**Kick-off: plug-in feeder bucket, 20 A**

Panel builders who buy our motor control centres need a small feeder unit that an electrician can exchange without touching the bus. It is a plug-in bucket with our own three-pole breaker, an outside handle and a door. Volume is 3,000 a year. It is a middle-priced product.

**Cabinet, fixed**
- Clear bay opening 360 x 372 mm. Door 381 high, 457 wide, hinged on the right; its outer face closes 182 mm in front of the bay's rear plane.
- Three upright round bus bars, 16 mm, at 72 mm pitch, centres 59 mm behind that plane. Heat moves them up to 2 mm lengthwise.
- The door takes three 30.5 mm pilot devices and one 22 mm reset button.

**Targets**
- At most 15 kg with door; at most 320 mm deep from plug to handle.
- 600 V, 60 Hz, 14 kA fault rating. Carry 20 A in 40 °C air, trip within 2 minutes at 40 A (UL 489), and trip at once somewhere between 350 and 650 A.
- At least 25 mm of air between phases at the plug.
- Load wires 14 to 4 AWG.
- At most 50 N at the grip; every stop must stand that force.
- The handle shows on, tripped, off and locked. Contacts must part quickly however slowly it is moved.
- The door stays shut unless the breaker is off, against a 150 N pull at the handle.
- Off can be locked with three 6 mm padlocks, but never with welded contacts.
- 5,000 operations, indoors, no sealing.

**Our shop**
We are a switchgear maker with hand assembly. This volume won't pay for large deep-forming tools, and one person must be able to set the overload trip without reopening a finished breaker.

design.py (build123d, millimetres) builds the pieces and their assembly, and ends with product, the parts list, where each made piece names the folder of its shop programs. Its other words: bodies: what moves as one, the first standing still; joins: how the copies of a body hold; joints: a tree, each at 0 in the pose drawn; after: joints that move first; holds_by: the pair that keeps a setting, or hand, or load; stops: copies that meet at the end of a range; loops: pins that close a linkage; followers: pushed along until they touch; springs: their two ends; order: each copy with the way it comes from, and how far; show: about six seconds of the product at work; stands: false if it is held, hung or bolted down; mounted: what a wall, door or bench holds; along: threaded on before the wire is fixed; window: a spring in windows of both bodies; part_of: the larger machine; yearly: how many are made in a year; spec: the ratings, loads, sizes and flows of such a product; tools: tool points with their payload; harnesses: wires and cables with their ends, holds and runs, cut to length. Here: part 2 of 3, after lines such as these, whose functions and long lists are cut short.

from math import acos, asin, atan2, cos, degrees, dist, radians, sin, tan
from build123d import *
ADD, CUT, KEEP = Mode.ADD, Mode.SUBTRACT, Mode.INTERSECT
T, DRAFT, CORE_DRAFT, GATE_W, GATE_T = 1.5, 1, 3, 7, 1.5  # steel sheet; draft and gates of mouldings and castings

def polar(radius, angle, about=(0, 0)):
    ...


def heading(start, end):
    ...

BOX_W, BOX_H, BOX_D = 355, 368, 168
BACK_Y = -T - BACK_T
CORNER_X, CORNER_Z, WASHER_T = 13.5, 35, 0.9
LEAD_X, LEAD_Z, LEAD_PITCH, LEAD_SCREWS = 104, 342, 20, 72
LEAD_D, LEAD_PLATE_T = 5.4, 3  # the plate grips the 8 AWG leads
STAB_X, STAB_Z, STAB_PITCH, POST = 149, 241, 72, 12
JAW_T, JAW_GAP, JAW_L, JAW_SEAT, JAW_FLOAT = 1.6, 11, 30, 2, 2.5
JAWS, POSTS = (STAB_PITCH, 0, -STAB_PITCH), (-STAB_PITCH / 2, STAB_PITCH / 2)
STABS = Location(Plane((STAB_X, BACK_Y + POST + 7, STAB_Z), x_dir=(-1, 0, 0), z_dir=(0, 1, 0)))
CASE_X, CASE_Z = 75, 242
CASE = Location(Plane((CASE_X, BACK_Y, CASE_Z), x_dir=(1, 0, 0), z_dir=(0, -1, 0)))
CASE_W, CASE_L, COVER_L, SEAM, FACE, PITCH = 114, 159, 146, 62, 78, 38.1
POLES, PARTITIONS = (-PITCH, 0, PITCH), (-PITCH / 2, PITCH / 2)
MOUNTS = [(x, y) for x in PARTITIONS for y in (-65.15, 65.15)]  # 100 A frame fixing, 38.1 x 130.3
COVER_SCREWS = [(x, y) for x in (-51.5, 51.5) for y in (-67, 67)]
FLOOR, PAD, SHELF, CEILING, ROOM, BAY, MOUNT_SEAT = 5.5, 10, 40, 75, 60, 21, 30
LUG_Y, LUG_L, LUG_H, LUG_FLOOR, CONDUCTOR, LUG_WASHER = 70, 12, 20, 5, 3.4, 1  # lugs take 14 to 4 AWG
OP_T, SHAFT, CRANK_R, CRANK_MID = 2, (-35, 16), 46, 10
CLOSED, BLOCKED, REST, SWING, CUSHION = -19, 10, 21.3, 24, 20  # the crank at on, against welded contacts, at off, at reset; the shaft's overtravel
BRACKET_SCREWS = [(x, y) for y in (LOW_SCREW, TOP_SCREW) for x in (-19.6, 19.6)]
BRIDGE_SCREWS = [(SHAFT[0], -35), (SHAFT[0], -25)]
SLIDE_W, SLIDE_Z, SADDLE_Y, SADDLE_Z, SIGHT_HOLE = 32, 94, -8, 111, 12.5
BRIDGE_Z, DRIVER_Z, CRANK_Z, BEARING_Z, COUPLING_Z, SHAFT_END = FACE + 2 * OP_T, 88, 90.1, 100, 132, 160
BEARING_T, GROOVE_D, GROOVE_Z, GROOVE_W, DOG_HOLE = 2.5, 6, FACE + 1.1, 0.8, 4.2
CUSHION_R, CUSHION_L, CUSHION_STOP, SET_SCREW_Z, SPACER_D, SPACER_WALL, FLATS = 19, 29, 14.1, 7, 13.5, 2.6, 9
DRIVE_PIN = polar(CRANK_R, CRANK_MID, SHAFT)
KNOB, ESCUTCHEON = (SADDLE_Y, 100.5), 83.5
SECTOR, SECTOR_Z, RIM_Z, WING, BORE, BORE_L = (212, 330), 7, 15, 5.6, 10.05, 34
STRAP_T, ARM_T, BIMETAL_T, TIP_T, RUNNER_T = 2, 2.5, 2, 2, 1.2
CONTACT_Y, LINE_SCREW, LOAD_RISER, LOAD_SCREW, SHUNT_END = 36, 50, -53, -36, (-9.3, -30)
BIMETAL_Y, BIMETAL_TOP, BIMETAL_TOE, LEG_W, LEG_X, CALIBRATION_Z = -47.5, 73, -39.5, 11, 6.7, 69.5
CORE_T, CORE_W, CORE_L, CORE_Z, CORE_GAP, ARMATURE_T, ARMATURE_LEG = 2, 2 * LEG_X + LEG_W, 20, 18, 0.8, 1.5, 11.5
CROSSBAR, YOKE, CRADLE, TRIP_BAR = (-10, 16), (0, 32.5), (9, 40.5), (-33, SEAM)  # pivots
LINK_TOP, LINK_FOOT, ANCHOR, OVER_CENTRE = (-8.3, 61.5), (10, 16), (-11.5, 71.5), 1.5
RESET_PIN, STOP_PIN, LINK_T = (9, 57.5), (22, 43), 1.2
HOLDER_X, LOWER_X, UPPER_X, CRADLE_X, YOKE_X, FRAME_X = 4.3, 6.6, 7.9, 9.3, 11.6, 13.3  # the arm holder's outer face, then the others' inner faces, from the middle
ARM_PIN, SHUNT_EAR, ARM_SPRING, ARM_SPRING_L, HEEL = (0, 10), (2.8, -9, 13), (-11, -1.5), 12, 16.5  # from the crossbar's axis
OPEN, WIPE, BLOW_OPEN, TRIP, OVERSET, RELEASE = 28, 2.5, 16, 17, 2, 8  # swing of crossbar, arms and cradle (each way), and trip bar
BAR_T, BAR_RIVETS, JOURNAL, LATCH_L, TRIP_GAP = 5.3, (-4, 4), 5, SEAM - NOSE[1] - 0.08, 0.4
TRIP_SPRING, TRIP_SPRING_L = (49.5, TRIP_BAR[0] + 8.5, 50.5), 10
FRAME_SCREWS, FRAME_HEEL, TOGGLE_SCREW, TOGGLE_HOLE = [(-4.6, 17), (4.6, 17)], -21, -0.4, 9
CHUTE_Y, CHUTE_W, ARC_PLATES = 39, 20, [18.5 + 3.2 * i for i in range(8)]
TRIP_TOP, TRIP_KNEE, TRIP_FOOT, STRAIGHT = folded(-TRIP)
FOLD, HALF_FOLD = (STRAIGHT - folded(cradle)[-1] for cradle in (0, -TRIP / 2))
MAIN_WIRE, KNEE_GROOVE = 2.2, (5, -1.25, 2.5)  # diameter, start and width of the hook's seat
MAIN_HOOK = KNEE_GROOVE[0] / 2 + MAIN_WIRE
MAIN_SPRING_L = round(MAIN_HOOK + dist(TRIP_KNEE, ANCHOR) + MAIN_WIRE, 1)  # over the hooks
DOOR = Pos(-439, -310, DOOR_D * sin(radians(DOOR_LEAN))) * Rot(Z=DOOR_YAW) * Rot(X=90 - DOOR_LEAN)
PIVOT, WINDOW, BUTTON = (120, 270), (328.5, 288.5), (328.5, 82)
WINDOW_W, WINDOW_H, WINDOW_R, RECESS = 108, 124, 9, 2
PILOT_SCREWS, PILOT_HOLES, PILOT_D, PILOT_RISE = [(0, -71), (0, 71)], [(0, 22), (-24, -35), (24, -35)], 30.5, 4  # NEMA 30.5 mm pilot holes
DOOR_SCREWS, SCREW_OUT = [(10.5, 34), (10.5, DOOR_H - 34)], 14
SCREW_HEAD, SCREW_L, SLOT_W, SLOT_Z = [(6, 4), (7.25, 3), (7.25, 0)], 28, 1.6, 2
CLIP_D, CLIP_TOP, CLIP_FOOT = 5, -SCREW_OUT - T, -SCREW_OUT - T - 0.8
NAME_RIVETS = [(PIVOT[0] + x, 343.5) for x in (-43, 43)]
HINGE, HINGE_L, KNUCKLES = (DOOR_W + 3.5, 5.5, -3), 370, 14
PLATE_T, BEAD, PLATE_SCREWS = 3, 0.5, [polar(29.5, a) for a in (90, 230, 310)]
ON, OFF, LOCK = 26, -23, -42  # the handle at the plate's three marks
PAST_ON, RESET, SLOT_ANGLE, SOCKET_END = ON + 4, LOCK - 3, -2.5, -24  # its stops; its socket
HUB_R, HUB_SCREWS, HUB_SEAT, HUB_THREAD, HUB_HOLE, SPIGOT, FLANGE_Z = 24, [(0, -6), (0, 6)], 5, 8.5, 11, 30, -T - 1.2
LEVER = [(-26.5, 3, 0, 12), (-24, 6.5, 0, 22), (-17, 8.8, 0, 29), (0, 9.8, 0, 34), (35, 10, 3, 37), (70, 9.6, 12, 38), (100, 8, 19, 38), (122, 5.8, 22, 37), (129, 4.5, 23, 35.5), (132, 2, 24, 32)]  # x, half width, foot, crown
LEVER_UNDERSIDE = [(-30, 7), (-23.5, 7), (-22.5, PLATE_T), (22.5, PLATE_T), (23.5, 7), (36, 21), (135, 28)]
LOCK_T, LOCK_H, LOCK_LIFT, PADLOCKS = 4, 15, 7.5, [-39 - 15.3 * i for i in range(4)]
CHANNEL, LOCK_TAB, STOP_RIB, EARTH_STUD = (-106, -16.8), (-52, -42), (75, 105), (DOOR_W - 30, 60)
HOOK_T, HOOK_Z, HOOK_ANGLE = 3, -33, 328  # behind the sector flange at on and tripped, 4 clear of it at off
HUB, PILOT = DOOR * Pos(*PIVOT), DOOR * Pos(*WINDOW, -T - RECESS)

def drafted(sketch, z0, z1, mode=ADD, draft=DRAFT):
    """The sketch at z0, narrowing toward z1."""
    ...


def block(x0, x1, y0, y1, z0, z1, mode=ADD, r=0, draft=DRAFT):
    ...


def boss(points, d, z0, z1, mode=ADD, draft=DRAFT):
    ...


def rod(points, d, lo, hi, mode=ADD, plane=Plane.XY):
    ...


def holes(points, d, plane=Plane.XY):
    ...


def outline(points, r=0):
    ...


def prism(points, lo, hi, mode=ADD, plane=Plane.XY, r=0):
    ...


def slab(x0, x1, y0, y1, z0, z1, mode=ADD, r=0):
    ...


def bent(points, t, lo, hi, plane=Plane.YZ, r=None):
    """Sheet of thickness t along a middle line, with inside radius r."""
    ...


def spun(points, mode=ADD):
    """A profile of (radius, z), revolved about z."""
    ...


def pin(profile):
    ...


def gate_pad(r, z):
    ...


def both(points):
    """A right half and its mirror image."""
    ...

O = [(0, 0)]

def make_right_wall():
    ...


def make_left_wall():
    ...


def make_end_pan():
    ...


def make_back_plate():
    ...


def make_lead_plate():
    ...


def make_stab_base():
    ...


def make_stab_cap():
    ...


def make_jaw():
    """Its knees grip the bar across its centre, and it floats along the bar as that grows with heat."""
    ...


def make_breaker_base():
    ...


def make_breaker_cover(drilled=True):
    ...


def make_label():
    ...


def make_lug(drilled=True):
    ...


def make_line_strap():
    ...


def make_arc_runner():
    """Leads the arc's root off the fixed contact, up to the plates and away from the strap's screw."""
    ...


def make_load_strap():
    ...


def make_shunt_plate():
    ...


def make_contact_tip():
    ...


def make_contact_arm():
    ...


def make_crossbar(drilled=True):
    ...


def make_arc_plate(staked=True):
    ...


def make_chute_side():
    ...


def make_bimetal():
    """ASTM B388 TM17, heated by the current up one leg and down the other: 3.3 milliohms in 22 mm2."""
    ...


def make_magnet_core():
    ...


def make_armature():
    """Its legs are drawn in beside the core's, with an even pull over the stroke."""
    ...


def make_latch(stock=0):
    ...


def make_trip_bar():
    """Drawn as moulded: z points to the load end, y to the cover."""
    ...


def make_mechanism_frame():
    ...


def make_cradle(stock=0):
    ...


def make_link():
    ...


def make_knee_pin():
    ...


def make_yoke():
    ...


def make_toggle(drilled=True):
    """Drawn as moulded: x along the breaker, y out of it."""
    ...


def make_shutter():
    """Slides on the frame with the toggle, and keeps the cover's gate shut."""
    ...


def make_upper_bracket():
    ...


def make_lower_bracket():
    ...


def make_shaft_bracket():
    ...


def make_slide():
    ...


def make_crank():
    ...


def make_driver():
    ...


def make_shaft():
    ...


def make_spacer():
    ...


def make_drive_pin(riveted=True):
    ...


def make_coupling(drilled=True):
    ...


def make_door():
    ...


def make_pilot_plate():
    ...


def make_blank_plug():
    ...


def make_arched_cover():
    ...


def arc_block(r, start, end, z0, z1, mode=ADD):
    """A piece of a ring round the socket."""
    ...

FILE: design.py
def plate_cores(mode):
    """The lock bar's channel, the socket's bearing and the screw holes, all drawn from behind."""
    block(-LOCK_T / 2 - 1, LOCK_T / 2 + 1, *CHANNEL, 0, LOCK_H + 0.3, mode, draft=CORE_DRAFT)
    boss(O, SPIGOT + 0.5, 0, PLATE_T, mode, CORE_DRAFT)
    boss(PLATE_SCREWS, 4.8, 0, PLATE_T, mode, CORE_DRAFT)


def make_position_plate():
    left, top, foot, neck = -39.5, 35, -103.5, 8.5
    with BuildPart() as p:
        with BuildSketch() as plan:
            with BuildLine():
                Polyline((neck, -58), (neck, foot), (left, foot), (left, top), (0, top))
                ThreePointArc((0, top), (top, 0), polar(top, -48))
                RadiusArc(polar(top, -48), (neck, -58), -42)
            make_face()
            fillet([v for v in plan.vertices() if v.X < left + 1 or v.Y < foot + 1], 4.5)
        extrude(amount=PLATE_T + BEAD, dir=(0, 0, 1))
        chamfer(p.edges().group_by(Axis.Z)[-1], 0.5)
        drafted(Face(plan.sketch.wire().offset_2d(-1.2)), PLATE_T + BEAD, PLATE_T, CUT, CORE_DRAFT)
        block(-6.6, 6.6, foot + 2, -30, 1, LOCK_H + 3, r=2)
        block(-10, 10, -34.5, -30, 1, LOCK_H + 2, r=2, draft=3)
        fillet(p.faces().filter_by(Plane.XY).sort_by(Axis.Z)[1].inner_wires()[0].edges(), 0.5)
        drafted(outline(both([(5.5, -52), (15.5, -28.5)]), 1.5), PLATE_T, PLATE_T + 1.2, draft=20)
        for y in PADLOCKS:
            block(-12, 12, y - 4.5, y + 4.5, LOCK_H + 3, 5.3, CUT, draft=3)
        plate_cores(CUT)
        boss([polar(27, 180 + a) for a in (ON, OFF, LOCK)], 4.4, PLATE_T, PLATE_T + 1.2, draft=35)
        arc_block(20.6, *STOP_RIB, PLATE_T, PLATE_T + 4.5)  # stops the handle
    return p.part


def lever(rows, inset=0):
    """A smooth bar through arched sections."""
    arches = []
    for x, w, foot, crown in rows:
        w, foot, top = w - inset, foot - inset, foot - inset + (crown - foot) * 16 / 15
        arch = Edge.make_bezier(*[(x, y, z) for y, z in both([(w, foot), (0.9 * w, top), (0.6 * w, top)])])
        arches.append(Wire([arch, Edge.make_line(arch @ 1, arch @ 0)]))
    return Solid.make_loft(arches)


def dome(r, crown):
    with BuildSketch(Plane.XZ) as half:
        with BuildLine():
            Polyline((0, crown), (0, 1), (r, 1), (r - 0.3, crown - 10))
            TangentArc((0, crown), (r - 0.3, crown - 10), tangent=(1, 0))
        make_face()
        fillet(half.vertices().sort_by(Axis.X)[-2], 5)
    revolve(half.sketch, Axis.Z)


def under_lever(mode):
    prism([*LEVER_UNDERSIDE, (135, -20), (-30, -20)], -40, 40, mode, Plane.XZ)


def lock_notch(mode):
    with Locations(Rot(Z=-LOCK)):
        block(-2.5, 2.5, -26, -19, PLATE_T, 8.5, mode, draft=3)  # takes the lock bar


def make_handle(drilled=True):
    with BuildPart() as hollow:  # cored from behind, with screw bosses and two stops
        dome(HUB_R - 2.5, 19.5)
        add(lever([(-21, 7.5, 0, 24), *LEVER[2:-2]], 2.6))
        boss(HUB_SCREWS, 9, 36, HUB_SEAT, CUT)
        for face, s in ((STOP_RIB[0] - PAST_ON, -1), (STOP_RIB[1] - RESET, 1)):
            arc_block(23, face - 0.65 * s, face + 14 * s, 18, PLATE_T + 0.5, CUT)
    with BuildPart() as p:
        dome(HUB_R, 22)
        add(lever(LEVER))
        fillet([e for e in p.edges(Select.NEW) if e.center().Z > 4], 3)
        add(hollow.part, mode=CUT)
        gate_pad(HUB_R, PLATE_T)
        lock_notch(CUT)
        under_lever(CUT)
        if drilled:
            rod(HUB_SCREWS, 4, HUB_SEAT, HUB_SEAT + HUB_THREAD, CUT)
            rod(HUB_SCREWS, 3.3, HUB_SEAT, HUB_SEAT + HUB_HOLE, CUT)
    return p.part


def make_socket():
    """Centres on the coupling's nose and takes its wings in a slot with a flared mouth."""
    with BuildPart() as p:
        spun([(0, HUB_SEAT + 2), (SPIGOT / 2 - 0.15, HUB_SEAT + 2), (SPIGOT / 2, FLANGE_Z), (20, FLANGE_Z), (19.9, FLANGE_Z - 3), (15.9, FLANGE_Z - 3), (15.5, SOCKET_END), (13.8, SOCKET_END), (11.1, SOCKET_END + 4), (10.7, HUB_SEAT - 3), (0, HUB_SEAT - 3)])
        fillet([e for e in p.edges().filter_by(GeomType.CIRCLE) if e.radius < 18 and e.center().Z > -10], 0.4)
        gate_pad(20, FLANGE_Z - GATE_T)
        with Locations(Rot(Z=SLOT_ANGLE)):
            block(-25, 25, -WING / 2 - 1.1, WING / 2 + 1.1, SOCKET_END, -7, CUT)
            block(-25, 25, -WING / 2 - 3.5, WING / 2 + 3.5, SOCKET_END, SOCKET_END + 5, CUT, draft=35)
        boss(HUB_SCREWS, 8.3, HUB_SEAT + 2, HUB_SEAT, CUT)  # keyed on the handle's bosses
        holes(HUB_SCREWS, 4.5)
    return p.part


def make_lock_bar():
    nose, (foot, head) = -HUB_R - 0.8, LOCK_TAB
    catch = [(foot, 0.1), (foot, HOOK_Z - 6), (head + 7, HOOK_Z - 6), (head + 7, HOOK_Z), (head, HOOK_Z), (head, 0.1)]  # lifted, it lies behind the sector flange
    with BuildPart() as p:
        prism([(nose, 0.1), (nose, 8), (-34, 8), (-34, LOCK_H), (-114, LOCK_H), (-114, 8), (-120, 8), (-120, 0.1), *catch],
              -LOCK_T / 2, LOCK_T / 2, ADD, Plane.YZ)
        holes([(y - LOCK_LIFT, 8.8) for y in PADLOCKS], 7, Plane.YZ)  # for 6.35 shackles; under the guide's bridges until lifted
    return p.part


def make_interlock_hook():
    with BuildPart() as p:
        bent([(62, -T - HOOK_T / 2), (38, -T - HOOK_T / 2), (38, HOOK_Z - HOOK_T / 2), (26.5, HOOK_Z - HOOK_T / 2)], HOOK_T, -7, 7, Plane.XZ)
        prism(both([(7, 0), (7, -15), (5, -27), (5, -42)]), 0, 70, KEEP, Plane.YZ)
    return p.part


def make_door_screw():
    with BuildPart() as p:
        pin([*SCREW_HEAD, (3, 0), (3, CLIP_TOP), (CLIP_D / 2, CLIP_TOP), (CLIP_D / 2, CLIP_FOOT), (3, CLIP_FOOT), (3, 0.6 - SCREW_L), (2.4, -SCREW_L)])  # M6 into the cabinet
        slab(-8, 8, -SLOT_W / 2, SLOT_W / 2, SLOT_Z, 5, CUT)
    return p.part


# Springs and bought parts
def ring(bore, d, h):
    with BuildPart() as p:
        rod(O, d, 0, h)
        holes(O, bore)
    return p.part


SPRINGS = {"Main spring": (MAIN_WIRE, 13, MAIN_SPRING_L), "Contact spring": (1, 7, ARM_SPRING_L), "Trip spring": (0.4, 4, TRIP_SPRING_L), "Overtravel spring": (2, 14, CUSHION_L)}  # wire, outside, fitted


def make_spring(name):
    wire, d, length = SPRINGS[name]
    return ring(d - 2 * wire, d, length)


def make_screw(d, length, slotted=False):
    head, h = {2.9: (5.5, 2.4), 3.5: (6.6, 2.9), 4: (8, 3.1), 5: (9.5, 3.7), 6: (12, 4.6)}[d]
    with BuildPart() as p:
        rod(O, head, 0, h)
        fillet(p.edges().sort_by(Axis.Z)[-1], 0.6 * h)
        rod(O, d, -length, 0)
        reach = head if slotted else 0.28 * head
        slab(-reach, reach, -d / 8, d / 8, h / 2, h, CUT)
        if not slotted:
            slab(-d / 8, d / 8, -reach, reach, h / 2, h, CUT)
    return p.part


def make_set_screw(d, length, slotted=False, dog=0):
    with BuildPart() as p:
        rod(O, d, dog - length, 0)
        chamfer(p.edges().filter_by(GeomType.CIRCLE), d / 12)
        if dog:
            rod(O, 2 * d / 3, -length, 0)
        if slotted:
            slab(-d, d, -0.6, 0.6, -2.5, 0, CUT)
        else:
            prism([polar(0.29 * d, 60 * i) for i in range(6)], -d / 2, 0, CUT)
    return p.part


def make_nut(d, flats, h):
    with BuildPart() as p:
        with BuildSketch():
            RegularPolygon(flats / 2, 6, major_radius=False)
        extrude(amount=h)
        holes(O, d)
    return p.part


def make_clinch_nut(d, shank, body, h):
    with BuildPart() as p:
        spun([(d / 2, -0.9), (shank / 2, -0.9), (shank / 2, 0), (body / 2, 0), (body / 2, h), (d / 2, h)])
    return p.part


def make_weld_stud():
    with BuildPart() as p:
        pin([(3.75, 0), (3.75, 1), (3, 1), (3, 13)])  # for the cabinet's bonding strap
    return p.part


def make_toothed_washer():
    with BuildPart() as p:
        prism([polar(r, 36 * i + a) for i in range(10) for r, a in ((7.3, 0), (9.4, 4), (9.4, 18), (7.3, 22))], 0, WASHER_T)
        holes(O, 6.6)
    return p.part


def make_rivet(d, grip):
    with BuildPart() as p:
        head = [(0.87 * d, 0), (0.7 * d, 0.33 * d), (0.35 * d, 0.55 * d), (0, 0.6 * d)]
        spun([(d / 2, 0), *head, *[(r, -grip - z) for r, z in reversed(head)], (d / 2, -grip)])
    return p.part


def make_link_rivet(grip):
    with BuildPart() as p:
        spun([(0, 0.8), (2.75, 0.8), (2.75, 0), (1.5, 0), (1.5, -grip), (2.3, -grip), (2.3, -grip - 0.6), (0.9, -grip - 0.6), (0.9, 1 - grip), (0, 1 - grip)])
    return p.part


def make_blind_rivet():
    with BuildPart() as p:
        spun([(0.9, 0.9), (2, 0.8), (3.1, 0), (1.5, 0), (1.5, -T), (2.2, -T), (2.2, -3), (1.5, -4.5), (0.9, -4.5)])
    return p.part


def make_dowel(d, length):
    with BuildPart() as p:
        rod(O, d, 0, length)
        chamfer(p.edges().filter_by(GeomType.CIRCLE), d / 10)
    return p.part


def split_ring(bore, d, h, gap):
    with BuildPart() as p:
        add(ring(bore, d, h))
        slab(0, d, -gap / 2, gap / 2, 0, h, CUT)
    return p.part


def make_hinge_leaf(on_door):
    """Continuous hinge along y; the door's leaf carries the pin."""
    step, x, reach = HINGE_L / KNUCKLES, -3.5 if on_door else 2, 10 if on_door else 26
    with BuildPart() as p:
        slab(x, x + T, 0, HINGE_L, -reach, -3.8)
        for i in range(on_door, KNUCKLES, 2):
            rod(O, 7, i * step + 0.15, (i + 1) * step - 0.15, ADD, Plane.ZX)
            slab(x, x + T, i * step + 0.15, (i + 1) * step - 0.15, -4, 0)
        rod(O, 3.9 if on_door else 4, 0, HINGE_L, ADD if on_door else CUT, Plane.ZX)
        if not on_door:
            holes([(30, -18), (HINGE_L - 30, -18)], 6.6, Plane.YZ)  # M6 into the cabinet
    return p.part


def make_button_bezel():
    with BuildPart() as p:
        spun([(13.2, 10), (16.5, 10), (17.5, 8.5), (17.5, 0), (11, 0), (11, -12), (4.1, -12), (4.1, 2), (13.2, 2)])
    return p.part


def make_button():
    """The standard door's reset plunger; a feeder has no relay behind it."""
    with BuildPart() as p:
        spun([(0, 14), (12, 14), (13, 13), (13, 7), (4, 7), (4, -12), (7, -12), (7, -14), (0, -14)])
    return p.part


# Places
PLATE_NUTS = [(CASE_X + x, CASE_Z + y) for x, y in MOUNTS] + [(LEAD_X + s * LEAD_SCREWS / 2, LEAD_Z) for s in (-1, 1)]
CORNERS = [(x, BOX_H - CORNER_Z) for x in (CORNER_X, BOX_W - CORNER_X)]
LUGS = [(x, y, SHELF + STRAP_T) for y in (LUG_Y, -LUG_Y) for x in POLES]
FLIP, FORWARD, BACKWARD = Rot(X=180), Rot(X=90), Rot(X=-90)
BAR, AXLE = CASE * Pos(0, *TRIP_BAR) * FORWARD, CASE * Pos(*SHAFT)


def across(x, point, angle=0):
    """In the breaker, with z across it."""
    return CASE * Pos(x, *point) * Location(Plane.YZ) * Rot(Z=angle)


def swung(point, angle):
    return Pos(0, *point) * Rot(X=angle) * Pos(0, *point).inverse()


HOLDERS = [CASE * Pos(x, *CROSSBAR) * Rot(X=OPEN) for x in POLES]
ARMS = [holder * swung(ARM_PIN, -WIPE) for holder in HOLDERS]
MAIN_SPRING = CASE * Pos(0, *TRIP_KNEE) * Rot(X=heading(TRIP_KNEE, ANCHOR) - 90) * Pos(Z=-MAIN_HOOK) * Rot(Z=90)

if __name__ == "__main__":
    pan, jaw, lug, tip, link, arc_plate, side = make_end_pan(), make_jaw(), make_lug(), make_contact_tip(), make_link(), make_arc_plate(), make_chute_side()
    assembly = Compound(children=[
        Location() * make_left_wall(),  # Left wall-1
        Pos(BOX_W, 0, 0) * make_right_wall(),  # Right wall-1
        Pos(BOX_W / 2, 0, 0) * pan,  # End pan-1
        Pos(BOX_W / 2, 0, BOX_H) * Rot(Y=180) * pan,  # End pan-2
        Pos(0, -T, 0) * FORWARD * make_back_plate(),  # Back plate-1
        *[Pos(x, 0, z) * BACKWARD * make_clinch_nut(6, 8.7, 11, 4) for x, z in CORNERS],  # Corner nut
        *[Pos(x, BACK_Y, z) * FORWARD * make_toothed_washer() for x, z in CORNERS],  # Toothed washer
        *[Pos(x, BACK_Y - WASHER_T, z) * FORWARD * make_screw(6, 10) for x, z in CORNERS],  # Corner screw
        *[Pos(x, -T, z) * BACKWARD * make_clinch_nut(4, 5.4, 7.9, 2) for x, z in PLATE_NUTS],  # Clinch nut
        Pos(LEAD_X, BACK_Y, LEAD_Z) * FORWARD * make_lead_plate(),  # Lead plate-1
        *[Pos(x, BACK_Y - LEAD_PLATE_T, z) * FORWARD * make_screw(4, 8, True) for x, z in PLATE_NUTS[4:]],  # Lead plate screw
        *[Pos(STAB_X - x, BACK_Y, STAB_Z) * BACKWARD * ring(5, 7.1, POST) for x in POSTS],  # Stab post
        STABS * make_stab_base(),  # Stab base-1
        STABS * make_stab_cap(),  # Stab cap-1
        *[STABS * Pos(x, -JAW_FLOAT / 2, JAW_SEAT) * jaw for x in JAWS],  # Jaw
        *[STABS * Pos(x, 0, 4) * make_screw(5, 20) for x in POSTS],  # Stab screw
        CASE * make_breaker_base(),  # Breaker base-1
        CASE * make_breaker_cover(),  # Breaker cover-1
        CASE * Pos(40.5, -53.5, FACE) * make_label(),  # Label-1
        *[CASE * Pos(x, y, FACE - 3) * make_screw(2.9, 25, True) for x, y in COVER_SCREWS],  # Cover screw
        *[CASE * Pos(x, y, MOUNT_SEAT) * make_screw(4, 35) for x, y in MOUNTS],  # Mounting screw
        *[CASE * Pos(*at) * lug for at in LUGS],  # Lug
        *[CASE * Pos(x, y, z + LUG_FLOOR + CONDUCTOR + 12) * make_set_screw(8, 12, True) for x, y, z in LUGS],  # Wire screw
        *[CASE * Pos(x, y, SHELF) * FLIP * ring(4.3, 9, LUG_WASHER) for x, y, _ in LUGS],  # Lug washer
        *[CASE * Pos(x, y, SHELF - LUG_WASHER) * FLIP * make_screw(4, 8, True) for x, y, _ in LUGS],  # Lug screw
        *[CASE * Pos(x, 0, 0) * make_line_strap() for x in POLES],  # Line strap
        *[CASE * Pos(x, CONTACT_Y + 3.7, PAD + STRAP_T) * make_arc_runner() for x in POLES],  # Arc runner
        *[CASE * Pos(x, 0, 0) * make_load_strap() for x in POLES],  # Load strap
        *[CASE * Pos(x - LEG_X, 0, PAD) * make_shunt_plate() for x in POLES],  # Shunt plate
        *[CASE * Pos(x + u, y, PAD + STRAP_T) * make_screw(2.9, 8) for u, y in ((0, LINE_SCREW), (LEG_X, LOAD_SCREW), (-LEG_X, LOAD_SCREW)) for x in POLES],  # Strap screw
        *[CASE * Pos(x, CONTACT_Y, PAD + STRAP_T) * tip for x in POLES],  # Contact tip
        *[arm * Pos(0, CONTACT_Y - CROSSBAR[0], -TIP_T) * tip for arm in ARMS],  # Contact tip
        *[arm * make_contact_arm() for arm in ARMS],  # Contact arm
        *[holder * Pos(-4, *ARM_PIN) * Rot(Y=90) * make_dowel(3, 8) for holder in HOLDERS],  # Arm pin
        *[holder * Pos(0, *ARM_SPRING) * make_spring("Contact spring") for holder in HOLDERS],  # Contact spring
        HOLDERS[1] * make_crossbar(),  # Crossbar-1
        *[CASE * Pos(x, CHUTE_Y, z) * arc_plate for x in POLES for z in ARC_PLATES],  # Arc plate
        *[across(x + s * (CHUTE_W + 1) / 2, (CHUTE_Y, 0)) * side for x in POLES for s in (-1, 1)],  # Chute side
        *[CASE * Pos(x, 0, 0) * make_bimetal() for x in POLES],  # Bimetal
        *[CASE * Pos(x, LOAD_RISER - STRAP_T / 2, CORE_Z) * make_magnet_core() for x in POLES],  # Magnet core
        BAR * make_trip_bar(),  # Trip bar-1
        *[BAR * Pos(x, 0, BAR_T) * make_armature() for x in POLES],  # Armature
        BAR * make_latch(),  # Latch-1
        *[BAR * Pos(x + u, 0, BAR_T + ARMATURE_T) * make_rivet(2.5, BAR_T + ARMATURE_T) for x in POLES for u in BAR_RIVETS],  # Armature rivet
        *[CASE * Pos(x, TRIP_BAR[0] - BAR_T - TRIP_GAP - 10, CALIBRATION_Z) * FORWARD * make_set_screw(3, 10) for x in POLES],  # Calibration screw
        *[CASE * Pos(x, 1 - ROOM, CALIBRATION_Z) * FORWARD * make_dowel(3, 5) for x in POLES],  # Sealing plug
        CASE * Pos(*TRIP_SPRING) * make_spring("Trip spring"),  # Trip spring-1
        CASE * make_mechanism_frame(),  # Mechanism frame-1
        *[CASE * Pos(x, y, PAD + T) * make_screw(2.9, 8) for x, y in FRAME_SCREWS],  # Frame screw
        *[across(-16, at) * make_dowel(4, 32) for at in (CRADLE, STOP_PIN)],  # Frame pin
        CASE * swung(CRADLE, -TRIP) * make_cradle(),  # Cradle-1
        *[across(s * (x + LINK_T / 2), end, heading(end, TRIP_KNEE)) * link for x, end in ((UPPER_X, TRIP_TOP), (LOWER_X, TRIP_FOOT)) for s in (-1, 1)],  # Link
        across(0, TRIP_KNEE) * make_knee_pin(),  # Knee pin-1
        *[across(s * UPPER_X, TRIP_TOP) * Rot(X=90 + 90 * s) * make_link_rivet(CRADLE_X + T - UPPER_X) for s in (-1, 1)],  # Link rivet
        *[across(x, YOKE) * make_rivet(3, 3.2) for x in (-YOKE_X, FRAME_X + T)],  # Pivot rivet
        across(-16, TRIP_FOOT) * make_dowel(3, 32),  # Crossbar pin-1
        CASE * make_yoke(),  # Yoke-1
        across(-13, RESET_PIN) * make_dowel(4, 26),  # Reset pin-1
        across(0, (0, 0)) * make_toggle(),  # Toggle-1
        CASE * Pos(0, TOGGLE_SCREW, ANCHOR[1] - T) * FLIP * make_screw(2.9, 9.5),  # Toggle screw-1
        CASE * Pos(Z=CEILING) * make_shutter(),  # Shutter-1
        MAIN_SPRING * make_spring("Main spring"),  # Main spring-1
        CASE * make_upper_bracket(),  # Upper bracket-1
        CASE * make_lower_bracket(),  # Lower bracket-1
        CASE * make_shaft_bracket(),  # Shaft bracket-1
        *[CASE * Pos(x, y, FACE + OP_T) * make_screw(3.5, 13, True) for x, y in BRACKET_SCREWS],  # Bracket screw
        *[CASE * Pos(x, y, FACE) * FLIP * make_clinch_nut(4, 5.4, 7.9, 2) for x, y in BRIDGE_SCREWS],  # Clinch nut
        *[CASE * Pos(x, y, BRIDGE_Z + BEARING_T) * make_screw(4, 8, True) for x, y in BRIDGE_SCREWS],  # Bridge screw
        CASE * make_slide(),  # Slide-1
        AXLE * make_shaft(),  # Shaft-1
        AXLE * Pos(Z=GROOVE_Z + 0.05) * split_ring(GROOVE_D, 12, 0.7, 5),  # Shaft clip-1
        AXLE * Pos(Z=BRIDGE_Z) * make_spacer(),  # Spacer-1
        AXLE * Pos(Z=DRIVER_Z) * make_driver(),  # Driver-1
        AXLE * Pos(Z=CRANK_Z) * make_crank(),  # Crank-1
        *[CASE * Pos(*at) * make_drive_pin() for at in ((*DRIVE_PIN, CRANK_Z + OP_T), (SHAFT[0], SHAFT[1] + CUSHION_STOP, DRIVER_Z + OP_T))],  # Drive pin
        AXLE * Pos(-CUSHION_R, CUSHION_L / 2, CRANK_Z) * FORWARD * make_spring("Overtravel spring"),  # Overtravel spring-1
        AXLE * Pos(Z=COUPLING_Z) * make_coupling(),  # Coupling-1
        AXLE * Pos(22, 0, COUPLING_Z + SET_SCREW_Z) * Rot(Y=90) * make_set_screw(6, 20, dog=3),  # Coupling screw-1
        AXLE * Pos(15.5, 0, COUPLING_Z + SET_SCREW_Z) * Rot(Y=90) * make_nut(6, 10, 5.2),  # Lock nut-1
        DOOR * make_door(),  # Door-1
        DOOR * Pos(*HINGE) * make_hinge_leaf(True),  # Door leaf-1
        DOOR * Pos(*HINGE) * make_hinge_leaf(False),  # Cabinet leaf-1
        *[DOOR * Pos(x, y, SCREW_OUT) * Rot(Z=a) * make_door_screw() for (x, y), a in zip(DOOR_SCREWS, (50, -5))],  # Door screw
        *[DOOR * Pos(x, y, -T - 0.75) * Rot(Z=-90) * split_ring(CLIP_D, 11, 0.7, 4) for x, y in DOOR_SCREWS],  # Retaining clip
        *[DOOR * Pos(x, y) * make_blind_rivet() for x, y in NAME_RIVETS],  # Blind rivet
        DOOR * Pos(*EARTH_STUD, -T) * FLIP * make_weld_stud(),  # Earth stud-1
        DOOR * Pos(*EARTH_STUD, -T - 1) * FLIP * make_nut(6, 10, 5.2),  # Earth nut-1
        PILOT * make_pilot_plate(),  # Pilot plate-1
        *[PILOT * Pos(x, y, -T) * FLIP * make_clinch_nut(4, 5.4, 7.9, 2) for x, y in PILOT_SCREWS],  # Clinch nut
        *[PILOT * Pos(x, y) * ring(4.3, 8, RECESS) for x, y in PILOT_SCREWS],  # Pilot spacer
        *[PILOT * Pos(x, y, T + RECESS) * make_screw(4, 8) for x, y in PILOT_SCREWS],  # Pilot screw
        PILOT * Pos(*PILOT_HOLES[0], PILOT_RISE) * make_arched_cover(),  # Arched cover-1
        *[PILOT * Pos(x, y, PILOT_RISE) * make_blank_plug() for x, y in PILOT_HOLES[1:]],  # Blank plug
        DOOR * Pos(*BUTTON) * make_button_bezel(),  # Button bezel-1
        DOOR * Pos(*BUTTON) * make_button(),  # Button-1
        DOOR * Pos(*BUTTON, -T - 4) * make_nut(22, 28, 4),  # Button nut-1
        HUB * make_position_plate(),  # Position plate-1
        *[HUB * Pos(x, y, PLATE_T) * make_screw(4, 10) for x, y in PLATE_SCREWS],  # Plate screw
        *[HUB * Pos(x, y, -T - 3.2) * make_nut(4, 7, 3.2) for x, y in PLATE_SCREWS],  # Plate nut
        HUB * make_lock_bar(),  # Lock bar-1
        HUB * make_handle(),  # Handle-1
        HUB * make_socket(),  # Socket-1
        HUB * Pos(Z=FLANGE_Z) * ring(31, 39, -T - FLANGE_Z),  # Wave washer-1
        *[HUB * Pos(x, y, HUB_SEAT - 3) * FLIP * make_screw(4, 10) for x, y in HUB_SCREWS],  # Socket screw
        HUB * Rot(Z=HOOK_ANGLE) * make_interlock_hook(),  # Interlock hook-1
    ])


def spot(frame, *point):
    return list((frame * Pos(*point)).position)


def way(frame, *vector):
    return list((frame * Pos(*vector)).position - frame.position)


def copies(name, last, first=1):
    return [f"{name}-{i}" for i in range(first, last + 1)]


def made(material, finish, *names, **more):
    return {name: {"folder": name.lower().replace(" ", "_"), "material": material, "finish": finish, **more} for name in names}


def bought(what, finish, *names, **more):
    return {name: {"bought": what, "finish": finish, **more} for name in names}


def thread(male, d, pitch, z0, z1):
    return [{"male": male, "d": d, "pitch": pitch, "from": [0, 0, z0], "to": [0, 0, z1]}]


def pivot(name, on, moves, point, **more):
    return {"name": name, "type": "hinge", "on": on, "moves": moves, "at": spot(CASE, *point), "axis": RIGHT, **more}


def put(names, side=None, travel=30, **more):
    return {"put": [names] if isinstance(names, str) else names, **({"from": side, "travel": travel} if side else {}), **more}


def group(name, *steps):
    return {"group": name, "steps": list(steps)}


RIGHT, LEFT, UP, DOWN, FRONT, BACK = [1, 0, 0], [-1, 0, 0], [0, 0, 1], [0, 0, -1], [0, -1, 0], [0, 1, 0]
OUT, IN, DOOR_UP = way(DOOR, 0, 0, 1), way(DOOR, 0, 0, -1), way(DOOR, 0, 1, 0)
GREY, SLATE, YELLOW, BLACK, ZINC = "#8e8f8a paint", "#55555f paint", "brass", "#141416 plastic", "zinc steel"
PHASES, STACK = (1, 2, 3), len(ARC_PLATES)
CHUTES = [(copies("Arc plate", STACK * i, STACK * (i - 1) + 1), copies("Chute side", 2 * i, 2 * i - 1)) for i in PHASES]

product = {
    "name": "Motor control centre feeder bucket, 20 A three-pole breaker",
    "yearly": 3000,
    "part_of": "motor control centre",
    "stands": False,
    "mounted": ["End pan-1", "Door-1"],  # the cabinet carries the box, and the door by its cabinet leaf and screws
    "pieces": {
        **made("steel DC01", GREY, "Left wall", "Right wall", "End pan", "Back plate"),
        **made("steel DC01", SLATE, "Door", "Pilot plate", "Interlock hook"),
        **made("structural steel S355", YELLOW, "Upper bracket", "Lower bracket", "Shaft bracket", "Slide", "Crank", "Driver"),  # zinc with trivalent passivation, dyed yellow
        **made("steel DC01", ZINC, "Mechanism frame", "Link", "Armature"),
        **made("steel DC01", "blackened steel", "Cradle", "Latch"),  # the ground latch faces and all pivots are greased
        **made("structural steel S355", ZINC, "Yoke"),
        **made("alloy steel 42CrMo4", ZINC, "Lock bar"),
        **made("galvanised steel DX51D", ZINC, "Magnet core"),
        **made("steel DC01", ZINC, "Arc plate", set=True),
        **made("mild steel S235", YELLOW, "Spacer"),
        **made("free-cutting steel 11SMnPb30", "copper", "Shaft"),
        **made("alloy steel 42CrMo4", "blackened steel", "Knee pin"),  # greased; it strikes the cradle at each closing
        **made("cold-heading steel C10C", ZINC, "Drive pin", set=True),
        **made("cold-heading steel C10C", ZINC, "Door screw"),
        **made("zinc", "#606068 paint", "Handle", "Position plate"),
        **made("zinc", "zinc", "Coupling", "Socket"),
        **made("BMC", BLACK, "Breaker base", "Breaker cover", "Toggle", "Crossbar", "Trip bar", "Stab base", "Stab cap"),
        **made("PA6 V0", "#57585a plastic", "Blank plug"),
        **made("PA6 V0", "#5a4f4c plastic", "Arched cover"),
        **made("vulcanised fibre", BLACK, "Lead plate", "Chute side", "Shutter"),
        **made("polyester film", "#c9a662 plastic", "Label"),
        **made("copper ETP", "copper", "Line strap", "Load strap", "Shunt plate", "Contact arm"),
        **made("steel DC01", "steel", "Arc runner"),
        **made("beryllium copper", "tin", "Jaw"),
        **made("bimetal strip steel", "steel", "Bimetal"),
        **made("tungsten-copper contact", "silver", "Contact tip"),
        **made("aluminium 6061-T6", "tin", "Lug"),
        **made("spring steel", "steel", *SPRINGS),
        **bought("continuous hinge 370 x 1.5, pin 4", SLATE, "Door leaf", "Cabinet leaf", material="steel DC01"),
        **bought("mechanical reset button 22 mm, with return spring", "chrome", "Button bezel", material="zinc", threads=thread(True, 22, 1, 0, -12)),
        **bought("mechanical reset button 22 mm, with return spring", BLACK, "Button", material="PA6"),
        **bought("panel nut M22 x 1", ZINC, "Button nut", material="zinc", threads=thread(False, 22, 1, 0, 4)),
        **bought("wave washer 31 x 39 x 0.3, 2.2 high, 22 N fitted", "steel", "Wave washer", material="spring steel", flexible=True),
        **bought("internal-external tooth lock washer 1/4 x 0.74 in, ASME B18.21.1", YELLOW, "Toothed washer", material="spring steel"),
        **bought("blind rivet 3 x 6", SLATE, "Blind rivet", material="aluminium", set=True),
        **bought("CLINCH M6", ZINC, "Corner nut"),
        **bought("CLINCH M4", ZINC, "Clinch nut"),
        **bought("STANDOFF M5x12", "blackened steel", "Stab post"),
        **bought("ISO7045 M6x10", YELLOW, "Corner screw"),
        **bought("ISO7045 M5x20", "blackened steel", "Stab screw"),
        **bought("ISO7045 M4x35", "blackened steel", "Mounting screw"),
        **bought("ISO7045 M4x10", YELLOW, "Plate screw", "Socket screw"),
        **bought("ISO7045 M4x8", ZINC, "Lead plate screw", "Lug screw", "Pilot screw", "Bridge screw"),
        **bought("conical spring washer DIN 6796 4", ZINC, "Lug washer", material="spring steel"),  # pressed flat
        **bought("spacer 4.3 x 8 x 2", ZINC, "Pilot spacer", material="mild steel S235"),
        **bought("TAPPING 2.9x9.5", ZINC, "Toggle screw"),  # all tapping screws have cutting points for thermoset
        **bought("TAPPING 3.5x13", YELLOW, "Bracket screw"),
        **bought("TAPPING 2.9x25", ZINC, "Cover screw"),
        **bought("TAPPING 2.9x8", ZINC, "Strap screw", "Frame screw"),
        **bought("ISO4026 M8x12", ZINC, "Wire screw"),
        **bought("dog point set screw ISO 4028 M6 x 20", YELLOW, "Coupling screw", material="bolt steel 23MnB4", threads=thread(True, 6, 1, 0, -17)),
        **bought("ISO4026 M3x10", ZINC, "Calibration screw"),
        **bought("silicone plug for a 3 mm hole, 5 long", "black rubber", "Sealing plug", material="silicone"),
        **bought("ISO4032 M6", YELLOW, "Lock nut", "Earth nut"),
        **bought("weld stud ISO 13918 PT M6 x 12", "copper", "Earth stud", material="mild steel S235", threads=thread(True, 6, 1, 1, 13)),
        **bought("ISO4032 M4", ZINC, "Plate nut"),
        **bought("ISO2338 3x8", "steel", "Arm pin"),
        **bought("ISO2338 3x32", "steel", "Crossbar pin"),
        **bought("ISO2338 4x26", "steel", "Reset pin"),
        **bought("ISO2338 4x32", "steel", "Frame pin"),  # shut in between the partitions
        **bought("RIVET 2.5x6.8", ZINC, "Armature rivet"),  # all are semi-tubular, and those at pivots are set with play
        **bought("RIVET 3x3.2", ZINC, "Pivot rivet"),
        **bought("flat-head rivet DIN 7338 B 3 x 5", ZINC, "Link rivet", material="cold-heading steel C10C", set=True),
        **bought("DIN6799 6", ZINC, "Shaft clip"),
        **bought("DIN6799 5", ZINC, "Retaining clip"),
    },

    "bodies": {
        "frame": ["Back plate-1"],
        "crank": ["Crank-1", "Drive pin-1"],
        "shaft": ["Shaft-1", "Shaft clip-1", "Driver-1", "Drive pin-2", "Spacer-1", "Coupling-1", "Coupling screw-1", "Lock nut-1", "Overtravel spring-1"],  # the spacer is free to turn
        "slide": ["Slide-1"],
        "toggle": ["Toggle-1", "Yoke-1", "Reset pin-1", "Toggle screw-1", "Main spring-1"],
        "shutter": ["Shutter-1"],
        "cradle": ["Cradle-1", *copies("Link rivet", 2)],
        "upper links": copies("Link", 2),
        "knee pin": ["Knee pin-1"],
        "lower links": copies("Link", 4, 3),
        "crossbar": ["Crossbar-1", "Crossbar pin-1", *copies("Arm pin", 3), *copies("Contact spring", 3)],
        **{f"arm {i}": [f"Contact arm-{i}", f"Contact tip-{i + 3}"] for i in PHASES},
        "trip bar": ["Trip bar-1", "Latch-1", *copies("Armature", 3), *copies("Armature rivet", 6)],
        **{f"jaw {i}": [f"Jaw-{i}"] for i in PHASES},
        "handle": ["Handle-1", "Socket-1", *copies("Socket screw", 2)],
        "lock bar": ["Lock bar-1"],
        "button": ["Button-1"],
        "cabinet leaf": ["Cabinet leaf-1"],
        **{f"door screw {i}": [f"Door screw-{i}", f"Retaining clip-{i}"] for i in (1, 2)},
    },
    "joins": [
        *[[f"End pan-{i}", side, "weld"] for i in (1, 2) for side in ("Left wall-1", "Right wall-1")],  # spot welds
        *[[piece, "Door-1", "weld"] for piece in ("Door leaf-1", "Interlock hook-1", "Earth stud-1")],  # tack, spot and stud welds
        ["Corner nut-1", "Left wall-1", "press"], ["Corner nut-2", "Right wall-1", "press"],
        *[[piece, "Back plate-1", "press"] for piece in copies("Clinch nut", 6) + copies("Stab post", 2)],
        *[[nut, "Lower bracket-1", "press"] for nut in copies("Clinch nut", 8, 7)],
        *[[nut, "Pilot plate-1", "press"] for nut in copies("Clinch nut", 10, 9)],
        *[[plug, "Pilot plate-1", "snap"] for plug in ["Arched cover-1", *copies("Blank plug", 2)]],
        *[[rivet, "Door-1", "stake"] for rivet in copies("Blind rivet", 2)],
        *[[f"Contact tip-{i + n}", f"{carrier}-{i}", "solder"] for i in PHASES for n, carrier in ((0, "Line strap"), (3, "Contact arm"))],  # resistance brazed
        *[[f"{a}-{i}", f"{b}-{i}", "solder"] for i in PHASES
          for a, b in (("Arc runner", "Line strap"), ("Magnet core", "Load strap"), ("Bimetal", "Load strap"), ("Bimetal", "Shunt plate"))],  # resistance brazed
        *[[pin, "Crossbar-1", "press"] for pin in [*copies("Arm pin", 3), "Crossbar pin-1"]],
        ["Reset pin-1", "Yoke-1", "press"],
        *[[pin, "Mechanism frame-1", "press"] for pin in copies("Frame pin", 2)],
        *[[plate, side, "stake"] for plates, sides in CHUTES for plate in plates for side in sides],
        ["Drive pin-1", "Crank-1", "stake"], ["Drive pin-2", "Driver-1", "stake"], *[[rivet, "Cradle-1", "stake"] for rivet in copies("Link rivet", 2)],
        *[[f"Calibration screw-{i}", f"Bimetal-{i}", "glue"] for i in PHASES],  # set through the shut cover, before the thread lock cures
        *[[plug, "Breaker cover-1", "press"] for plug in copies("Sealing plug", 3)],
        *[[screw, "Handle-1", "glue"] for screw in copies("Socket screw", 2)],  # thread lock
        ["Label-1", "Breaker cover-1", "glue"],
    ],
    "joints": [
        {"name": "operator", "type": "hinge", "on": "frame", "moves": "crank", "at": spot(AXLE, 0, 0, CRANK_Z), "axis": BACK, "range": [CLOSED, SWING],
         "after": {"cradle": TRIP + OVERSET, "contacts": FOLD}, "holds_by": ["Main spring-1", "Knee pin-1"]},  # past centre: on the cover's gate at on, on the cradle when tripped and off
        {"name": "overtravel", "type": "hinge", "on": "crank", "moves": "shaft", "at": spot(AXLE, 0, 0, CRANK_Z), "axis": BACK, "range": [-CUSHION, CUSHION]},
        {"name": "slide", "type": "slide", "on": "frame", "moves": "slide", "at": spot(CASE, 0, 0, SLIDE_Z), "axis": DOWN},
        pivot("toggle", "frame", "toggle", (0, *YOKE)),
        {"name": "shutter", "type": "slide", "on": "frame", "moves": "shutter", "at": spot(CASE, 0, 0, CEILING), "axis": DOWN},
        pivot("trip bar", "frame", "trip bar", (0, *TRIP_BAR), range=[-RELEASE, 0]),  # a bending bimetal or a core's pull turns it
        pivot("cradle", "frame", "cradle", (0, *CRADLE), range=[0, TRIP + OVERSET], after={"trip bar": -RELEASE}),  # the yoke resets it and the latch holds it
        pivot("contacts", "cradle", "upper links", (0, *TRIP_TOP), range=[FOLD, STRAIGHT], after={"cradle": TRIP}),  # the main spring snaps it open at operator 4 and shut at -14
        pivot("knee pin", "upper links", "knee pin", (0, *TRIP_KNEE)),
        pivot("knee", "knee pin", "lower links", (0, *TRIP_KNEE)),
        pivot("crossbar", "frame", "crossbar", (0, *CROSSBAR)),
        *[pivot(f"wipe {i}", "crossbar", f"arm {i}", (x, *polar(ARM_PIN[1], 90 + OPEN, CROSSBAR)), range=[0, WIPE + BLOW_OPEN], after={"cradle": TRIP, "contacts": STRAIGHT}) for i, x in zip(PHASES, POLES)],
        *[{"name": f"float {i}", "type": "slide", "on": "frame", "moves": f"jaw {i}", "at": spot(STABS, x, 0, JAW_SEAT), "axis": UP, "range": [0, JAW_FLOAT], "holds_by": "load"} for i, x in zip(PHASES, JAWS)],
        {"name": "handle", "type": "hinge", "on": "frame", "moves": "handle", "at": spot(HUB, 0, 0, 0), "axis": OUT, "range": [RESET, PAST_ON],
         "holds_by": ["Wave washer-1", "Socket-1"]},
        {"name": "lock", "type": "slide", "on": "frame", "moves": "lock bar", "at": spot(HUB, 0, -70, 8), "axis": DOOR_UP, "range": [0, LOCK_LIFT], "after": {"handle": LOCK}, "holds_by": "hand"},
        {"name": "button", "type": "slide", "on": "frame", "moves": "button", "at": spot(DOOR, *BUTTON), "axis": IN, "range": [0, 5], "holds_by": ["Button bezel-1", "Button-1"]},
        {"name": "door hinge", "type": "hinge", "on": "frame", "moves": "cabinet leaf", "at": spot(DOOR, *HINGE), "axis": DOOR_UP, "range": [-180, 0], "holds_by": "hand"},
        *[{"name": f"door screw {i}", "type": "slide", "on": "frame", "moves": f"door screw {i}", "at": spot(DOOR, *at), "axis": IN, "range": [0, SCREW_OUT], "holds_by": "posed"}
          for i, at in enumerate(DOOR_SCREWS, 1)],  # loose and captive; they also turn, into the cabinet's nuts
    ],
    "stops": [
        *[{"joint": "operator", "at": at, "between": ["Toggle-1", "Breaker cover-1"]} for at in (CLOSED, SWING)],
        *[{"joint": "overtravel", "at": at, "between": ["Drive pin-2", "Crank-1"]} for at in (-CUSHION, CUSHION)],
        {"joint": "trip bar", "at": 0, "between": ["Latch-1", "Mechanism frame-1"]},
        {"joint": "trip bar", "at": -RELEASE, "between": ["Trip bar-1", "Breaker base-1"]},
        *[{"joint": "trip bar", "at": -RELEASE, "between": [armature, "Breaker base-1"]} for armature in copies("Armature", 3)],
        {"joint": "cradle", "at": 0, "between": ["Cradle-1", "Frame pin-2"]},
        {"joint": "contacts", "at": STRAIGHT, "between": ["Knee pin-1", "Cradle-1"]},
        {"joint": "contacts", "at": FOLD, "between": ["Crossbar-1", "Breaker base-1"]},
        *[{"joint": f"float {i}", "at": at, "between": [f"Jaw-{i}", "Stab cap-1"]} for i in PHASES for at in (0, JAW_FLOAT)],
        *[{"joint": "handle", "at": at, "between": ["Handle-1", "Position plate-1"]} for at in (RESET, PAST_ON)],
        *[{"joint": "lock", "at": at, "between": ["Lock bar-1", "Door-1"]} for at in (0, LOCK_LIFT)],
        *[{"joint": f"door screw {i}", "at": at, "between": [f"{piece}-{i}", "Door-1"]} for i in (1, 2) for at, piece in ((0, "Retaining clip"), (SCREW_OUT, "Door screw"))],
        *[{"joint": "button", "at": at, "between": ["Button-1", "Button bezel-1"]} for at in (0, 5)],
    ],
    "loops": [
        {"type": "slot", "between": ["slide", "crank"], "at": spot(CASE, *DRIVE_PIN, SLIDE_Z), "axis": BACK, "along": RIGHT},
        {"type": "slot", "between": ["slide", "toggle"], "at": spot(CASE, 0, *KNOB), "axis": RIGHT, "along": BACK},
        {"type": "slot", "between": ["shutter", "toggle"], "at": spot(CASE, 0, -4, CEILING + 2), "axis": RIGHT, "along": BACK},
        {"between": ["lower links", "crossbar"], "at": spot(CASE, 0, *TRIP_FOOT), "axis": RIGHT},
    ],
    "followers": [{"joint": f"wipe {i}", "between": [f"Contact tip-{i + 3}", f"Contact tip-{i}"], "toward": -1} for i in PHASES],
    "springs": [
        {"copy": "Main spring-1", "from": ["knee pin", spot(MAIN_SPRING, 0, 0, 0)], "to": ["toggle", spot(MAIN_SPRING, 0, 0, MAIN_SPRING_L)]},
        {"copy": "Trip spring-1", "from": ["frame", spot(CASE, *TRIP_SPRING)], "to": ["trip bar", spot(CASE * Pos(Z=TRIP_SPRING_L), *TRIP_SPRING)]},
        {"copy": "Overtravel spring-1", "window": True, "from": ["shaft", spot(AXLE, -CUSHION_R, -CUSHION_L / 2, CRANK_Z)], "to": ["crank", spot(AXLE, -CUSHION_R, CUSHION_L / 2, CRANK_Z)]},
        *[{"copy": f"Contact spring-{i}", "from": ["crossbar", spot(holder, 0, *ARM_SPRING)], "to": [f"arm {i}", spot(holder * Pos(Z=ARM_SPRING_L), 0, *ARM_SPRING)]} for i, holder in zip(PHASES, HOLDERS)],
    ],
    "harnesses": [
        *[{"name": f"Shunt {i}", "after": f"Contact tip-{i + 3}",
           "ends": {"arm": {"on": f"Contact arm-{i}", "by": "weld", "at": spot(arm, *SHUNT_EAR), "out": way(arm, 0.1, 0.1, 1)},
                    "plate": {"on": f"Shunt plate-{i}", "by": "weld", "at": spot(CASE * Pos(x), *SHUNT_END, PAD + STRAP_T), "out": FRONT}},
           "runs": [["arm", 47, "plate"]],  # arches over the arm's tail, clear of armature and cradle
           "wires": [[f"T{i}", "arm.1", "plate.1", "AWG8 flex PTFE brown", 20]]} for i, x, arm in zip(PHASES, POLES, ARMS)],  # sleeved copper braid
        *[{"name": f"Line lead {i}", "after": f"Jaw-{i}",
           "ends": {"jaw": {"on": f"Jaw-{i}", "by": "weld", "at": spot(STABS, u, (JAW_L - JAW_FLOAT) / 2 - 2, JAW_SEAT + JAW_T + LEAD_D / 2), "out": UP},
                    "lug": {"on": f"Lug-{i}", "by": "screw", "at": spot(CASE, x, LUG_Y + LUG_L / 2, SHELF + STRAP_T + LUG_FLOOR + LEAD_D / 2), "out": UP, "amps": 100, "mm2": 21, "after": "@breaker"}},
           "holds": {"plate": {"by": "Lead plate-1", "at": [LEAD_X + (i - 2) * LEAD_PITCH, BACK_Y - LEAD_PLATE_T / 2, LEAD_Z], "along": FRONT, "after": "@stabs"}},
           "runs": [["jaw", behind, "plate", inside, "lug"]],
           "wires": [[f"L{i}", "jaw.1", "lug.1", "AWG8 600 V black", 20]]} for i, u, x, behind, inside in zip(PHASES, JAWS, POLES, (110, 120, 160), (87, 70, 62))],  # cross-linked insulation
    ],
    "order": [
        put("End pan-1"), put("Left wall-1", LEFT), put("End pan-2", UP), put("Right wall-1", RIGHT), put(copies("Corner nut", 2), BACK),
        group("panel", put("Back plate-1"), put(copies("Clinch nut", 6), BACK), put(copies("Stab post", 2), FRONT)), put("@panel", UP, BOX_H + 10),
        put(copies("Toothed washer", 2), FRONT, 180), put("Lead plate-1", path=[[0, -20, 0], [0, 0, -30], [0, -170, 0]]), put(copies("Corner screw", 2) + copies("Lead plate screw", 2), FRONT, 180),
        *[group(f"wired jaw {i}", put(f"Jaw-{i}")) for i in PHASES],
        group("stabs", put("Stab base-1"), *[put(f"@wired jaw {i}", BACK) for i in PHASES], put("Stab cap-1", BACK, 60)), put("@stabs", BACK), put(copies("Stab screw", 2), BACK, 70),
        *[group(f"line {i}", put(f"Line strap-{i}"), put(f"Contact tip-{i}", FRONT, 40), put(f"Arc runner-{i}", FRONT, 40), put(f"Lug-{i}", FRONT), put(f"Lug washer-{i}", BACK, 40), put(f"Lug screw-{i}", BACK, 40)) for i in PHASES],
        *[group(f"pole {i}", put(f"Load strap-{i}"), put(f"Magnet core-{i}", DOWN), put(f"Bimetal-{i}", FRONT, 40), put(f"Shunt plate-{i}", BACK), put(f"Contact arm-{i}", UP), put(f"Contact tip-{i + 3}", BACK),
                put(f"Lug-{i + 3}", FRONT, 40), put(f"Lug washer-{i + 3}", BACK, 40), put(f"Lug screw-{i + 3}", BACK, 40)) for i in PHASES],
        *[group(f"chute {i}", put(sides[0]), put(plates, RIGHT), put(sides[1], RIGHT)) for i, (plates, sides) in zip(PHASES, CHUTES)],
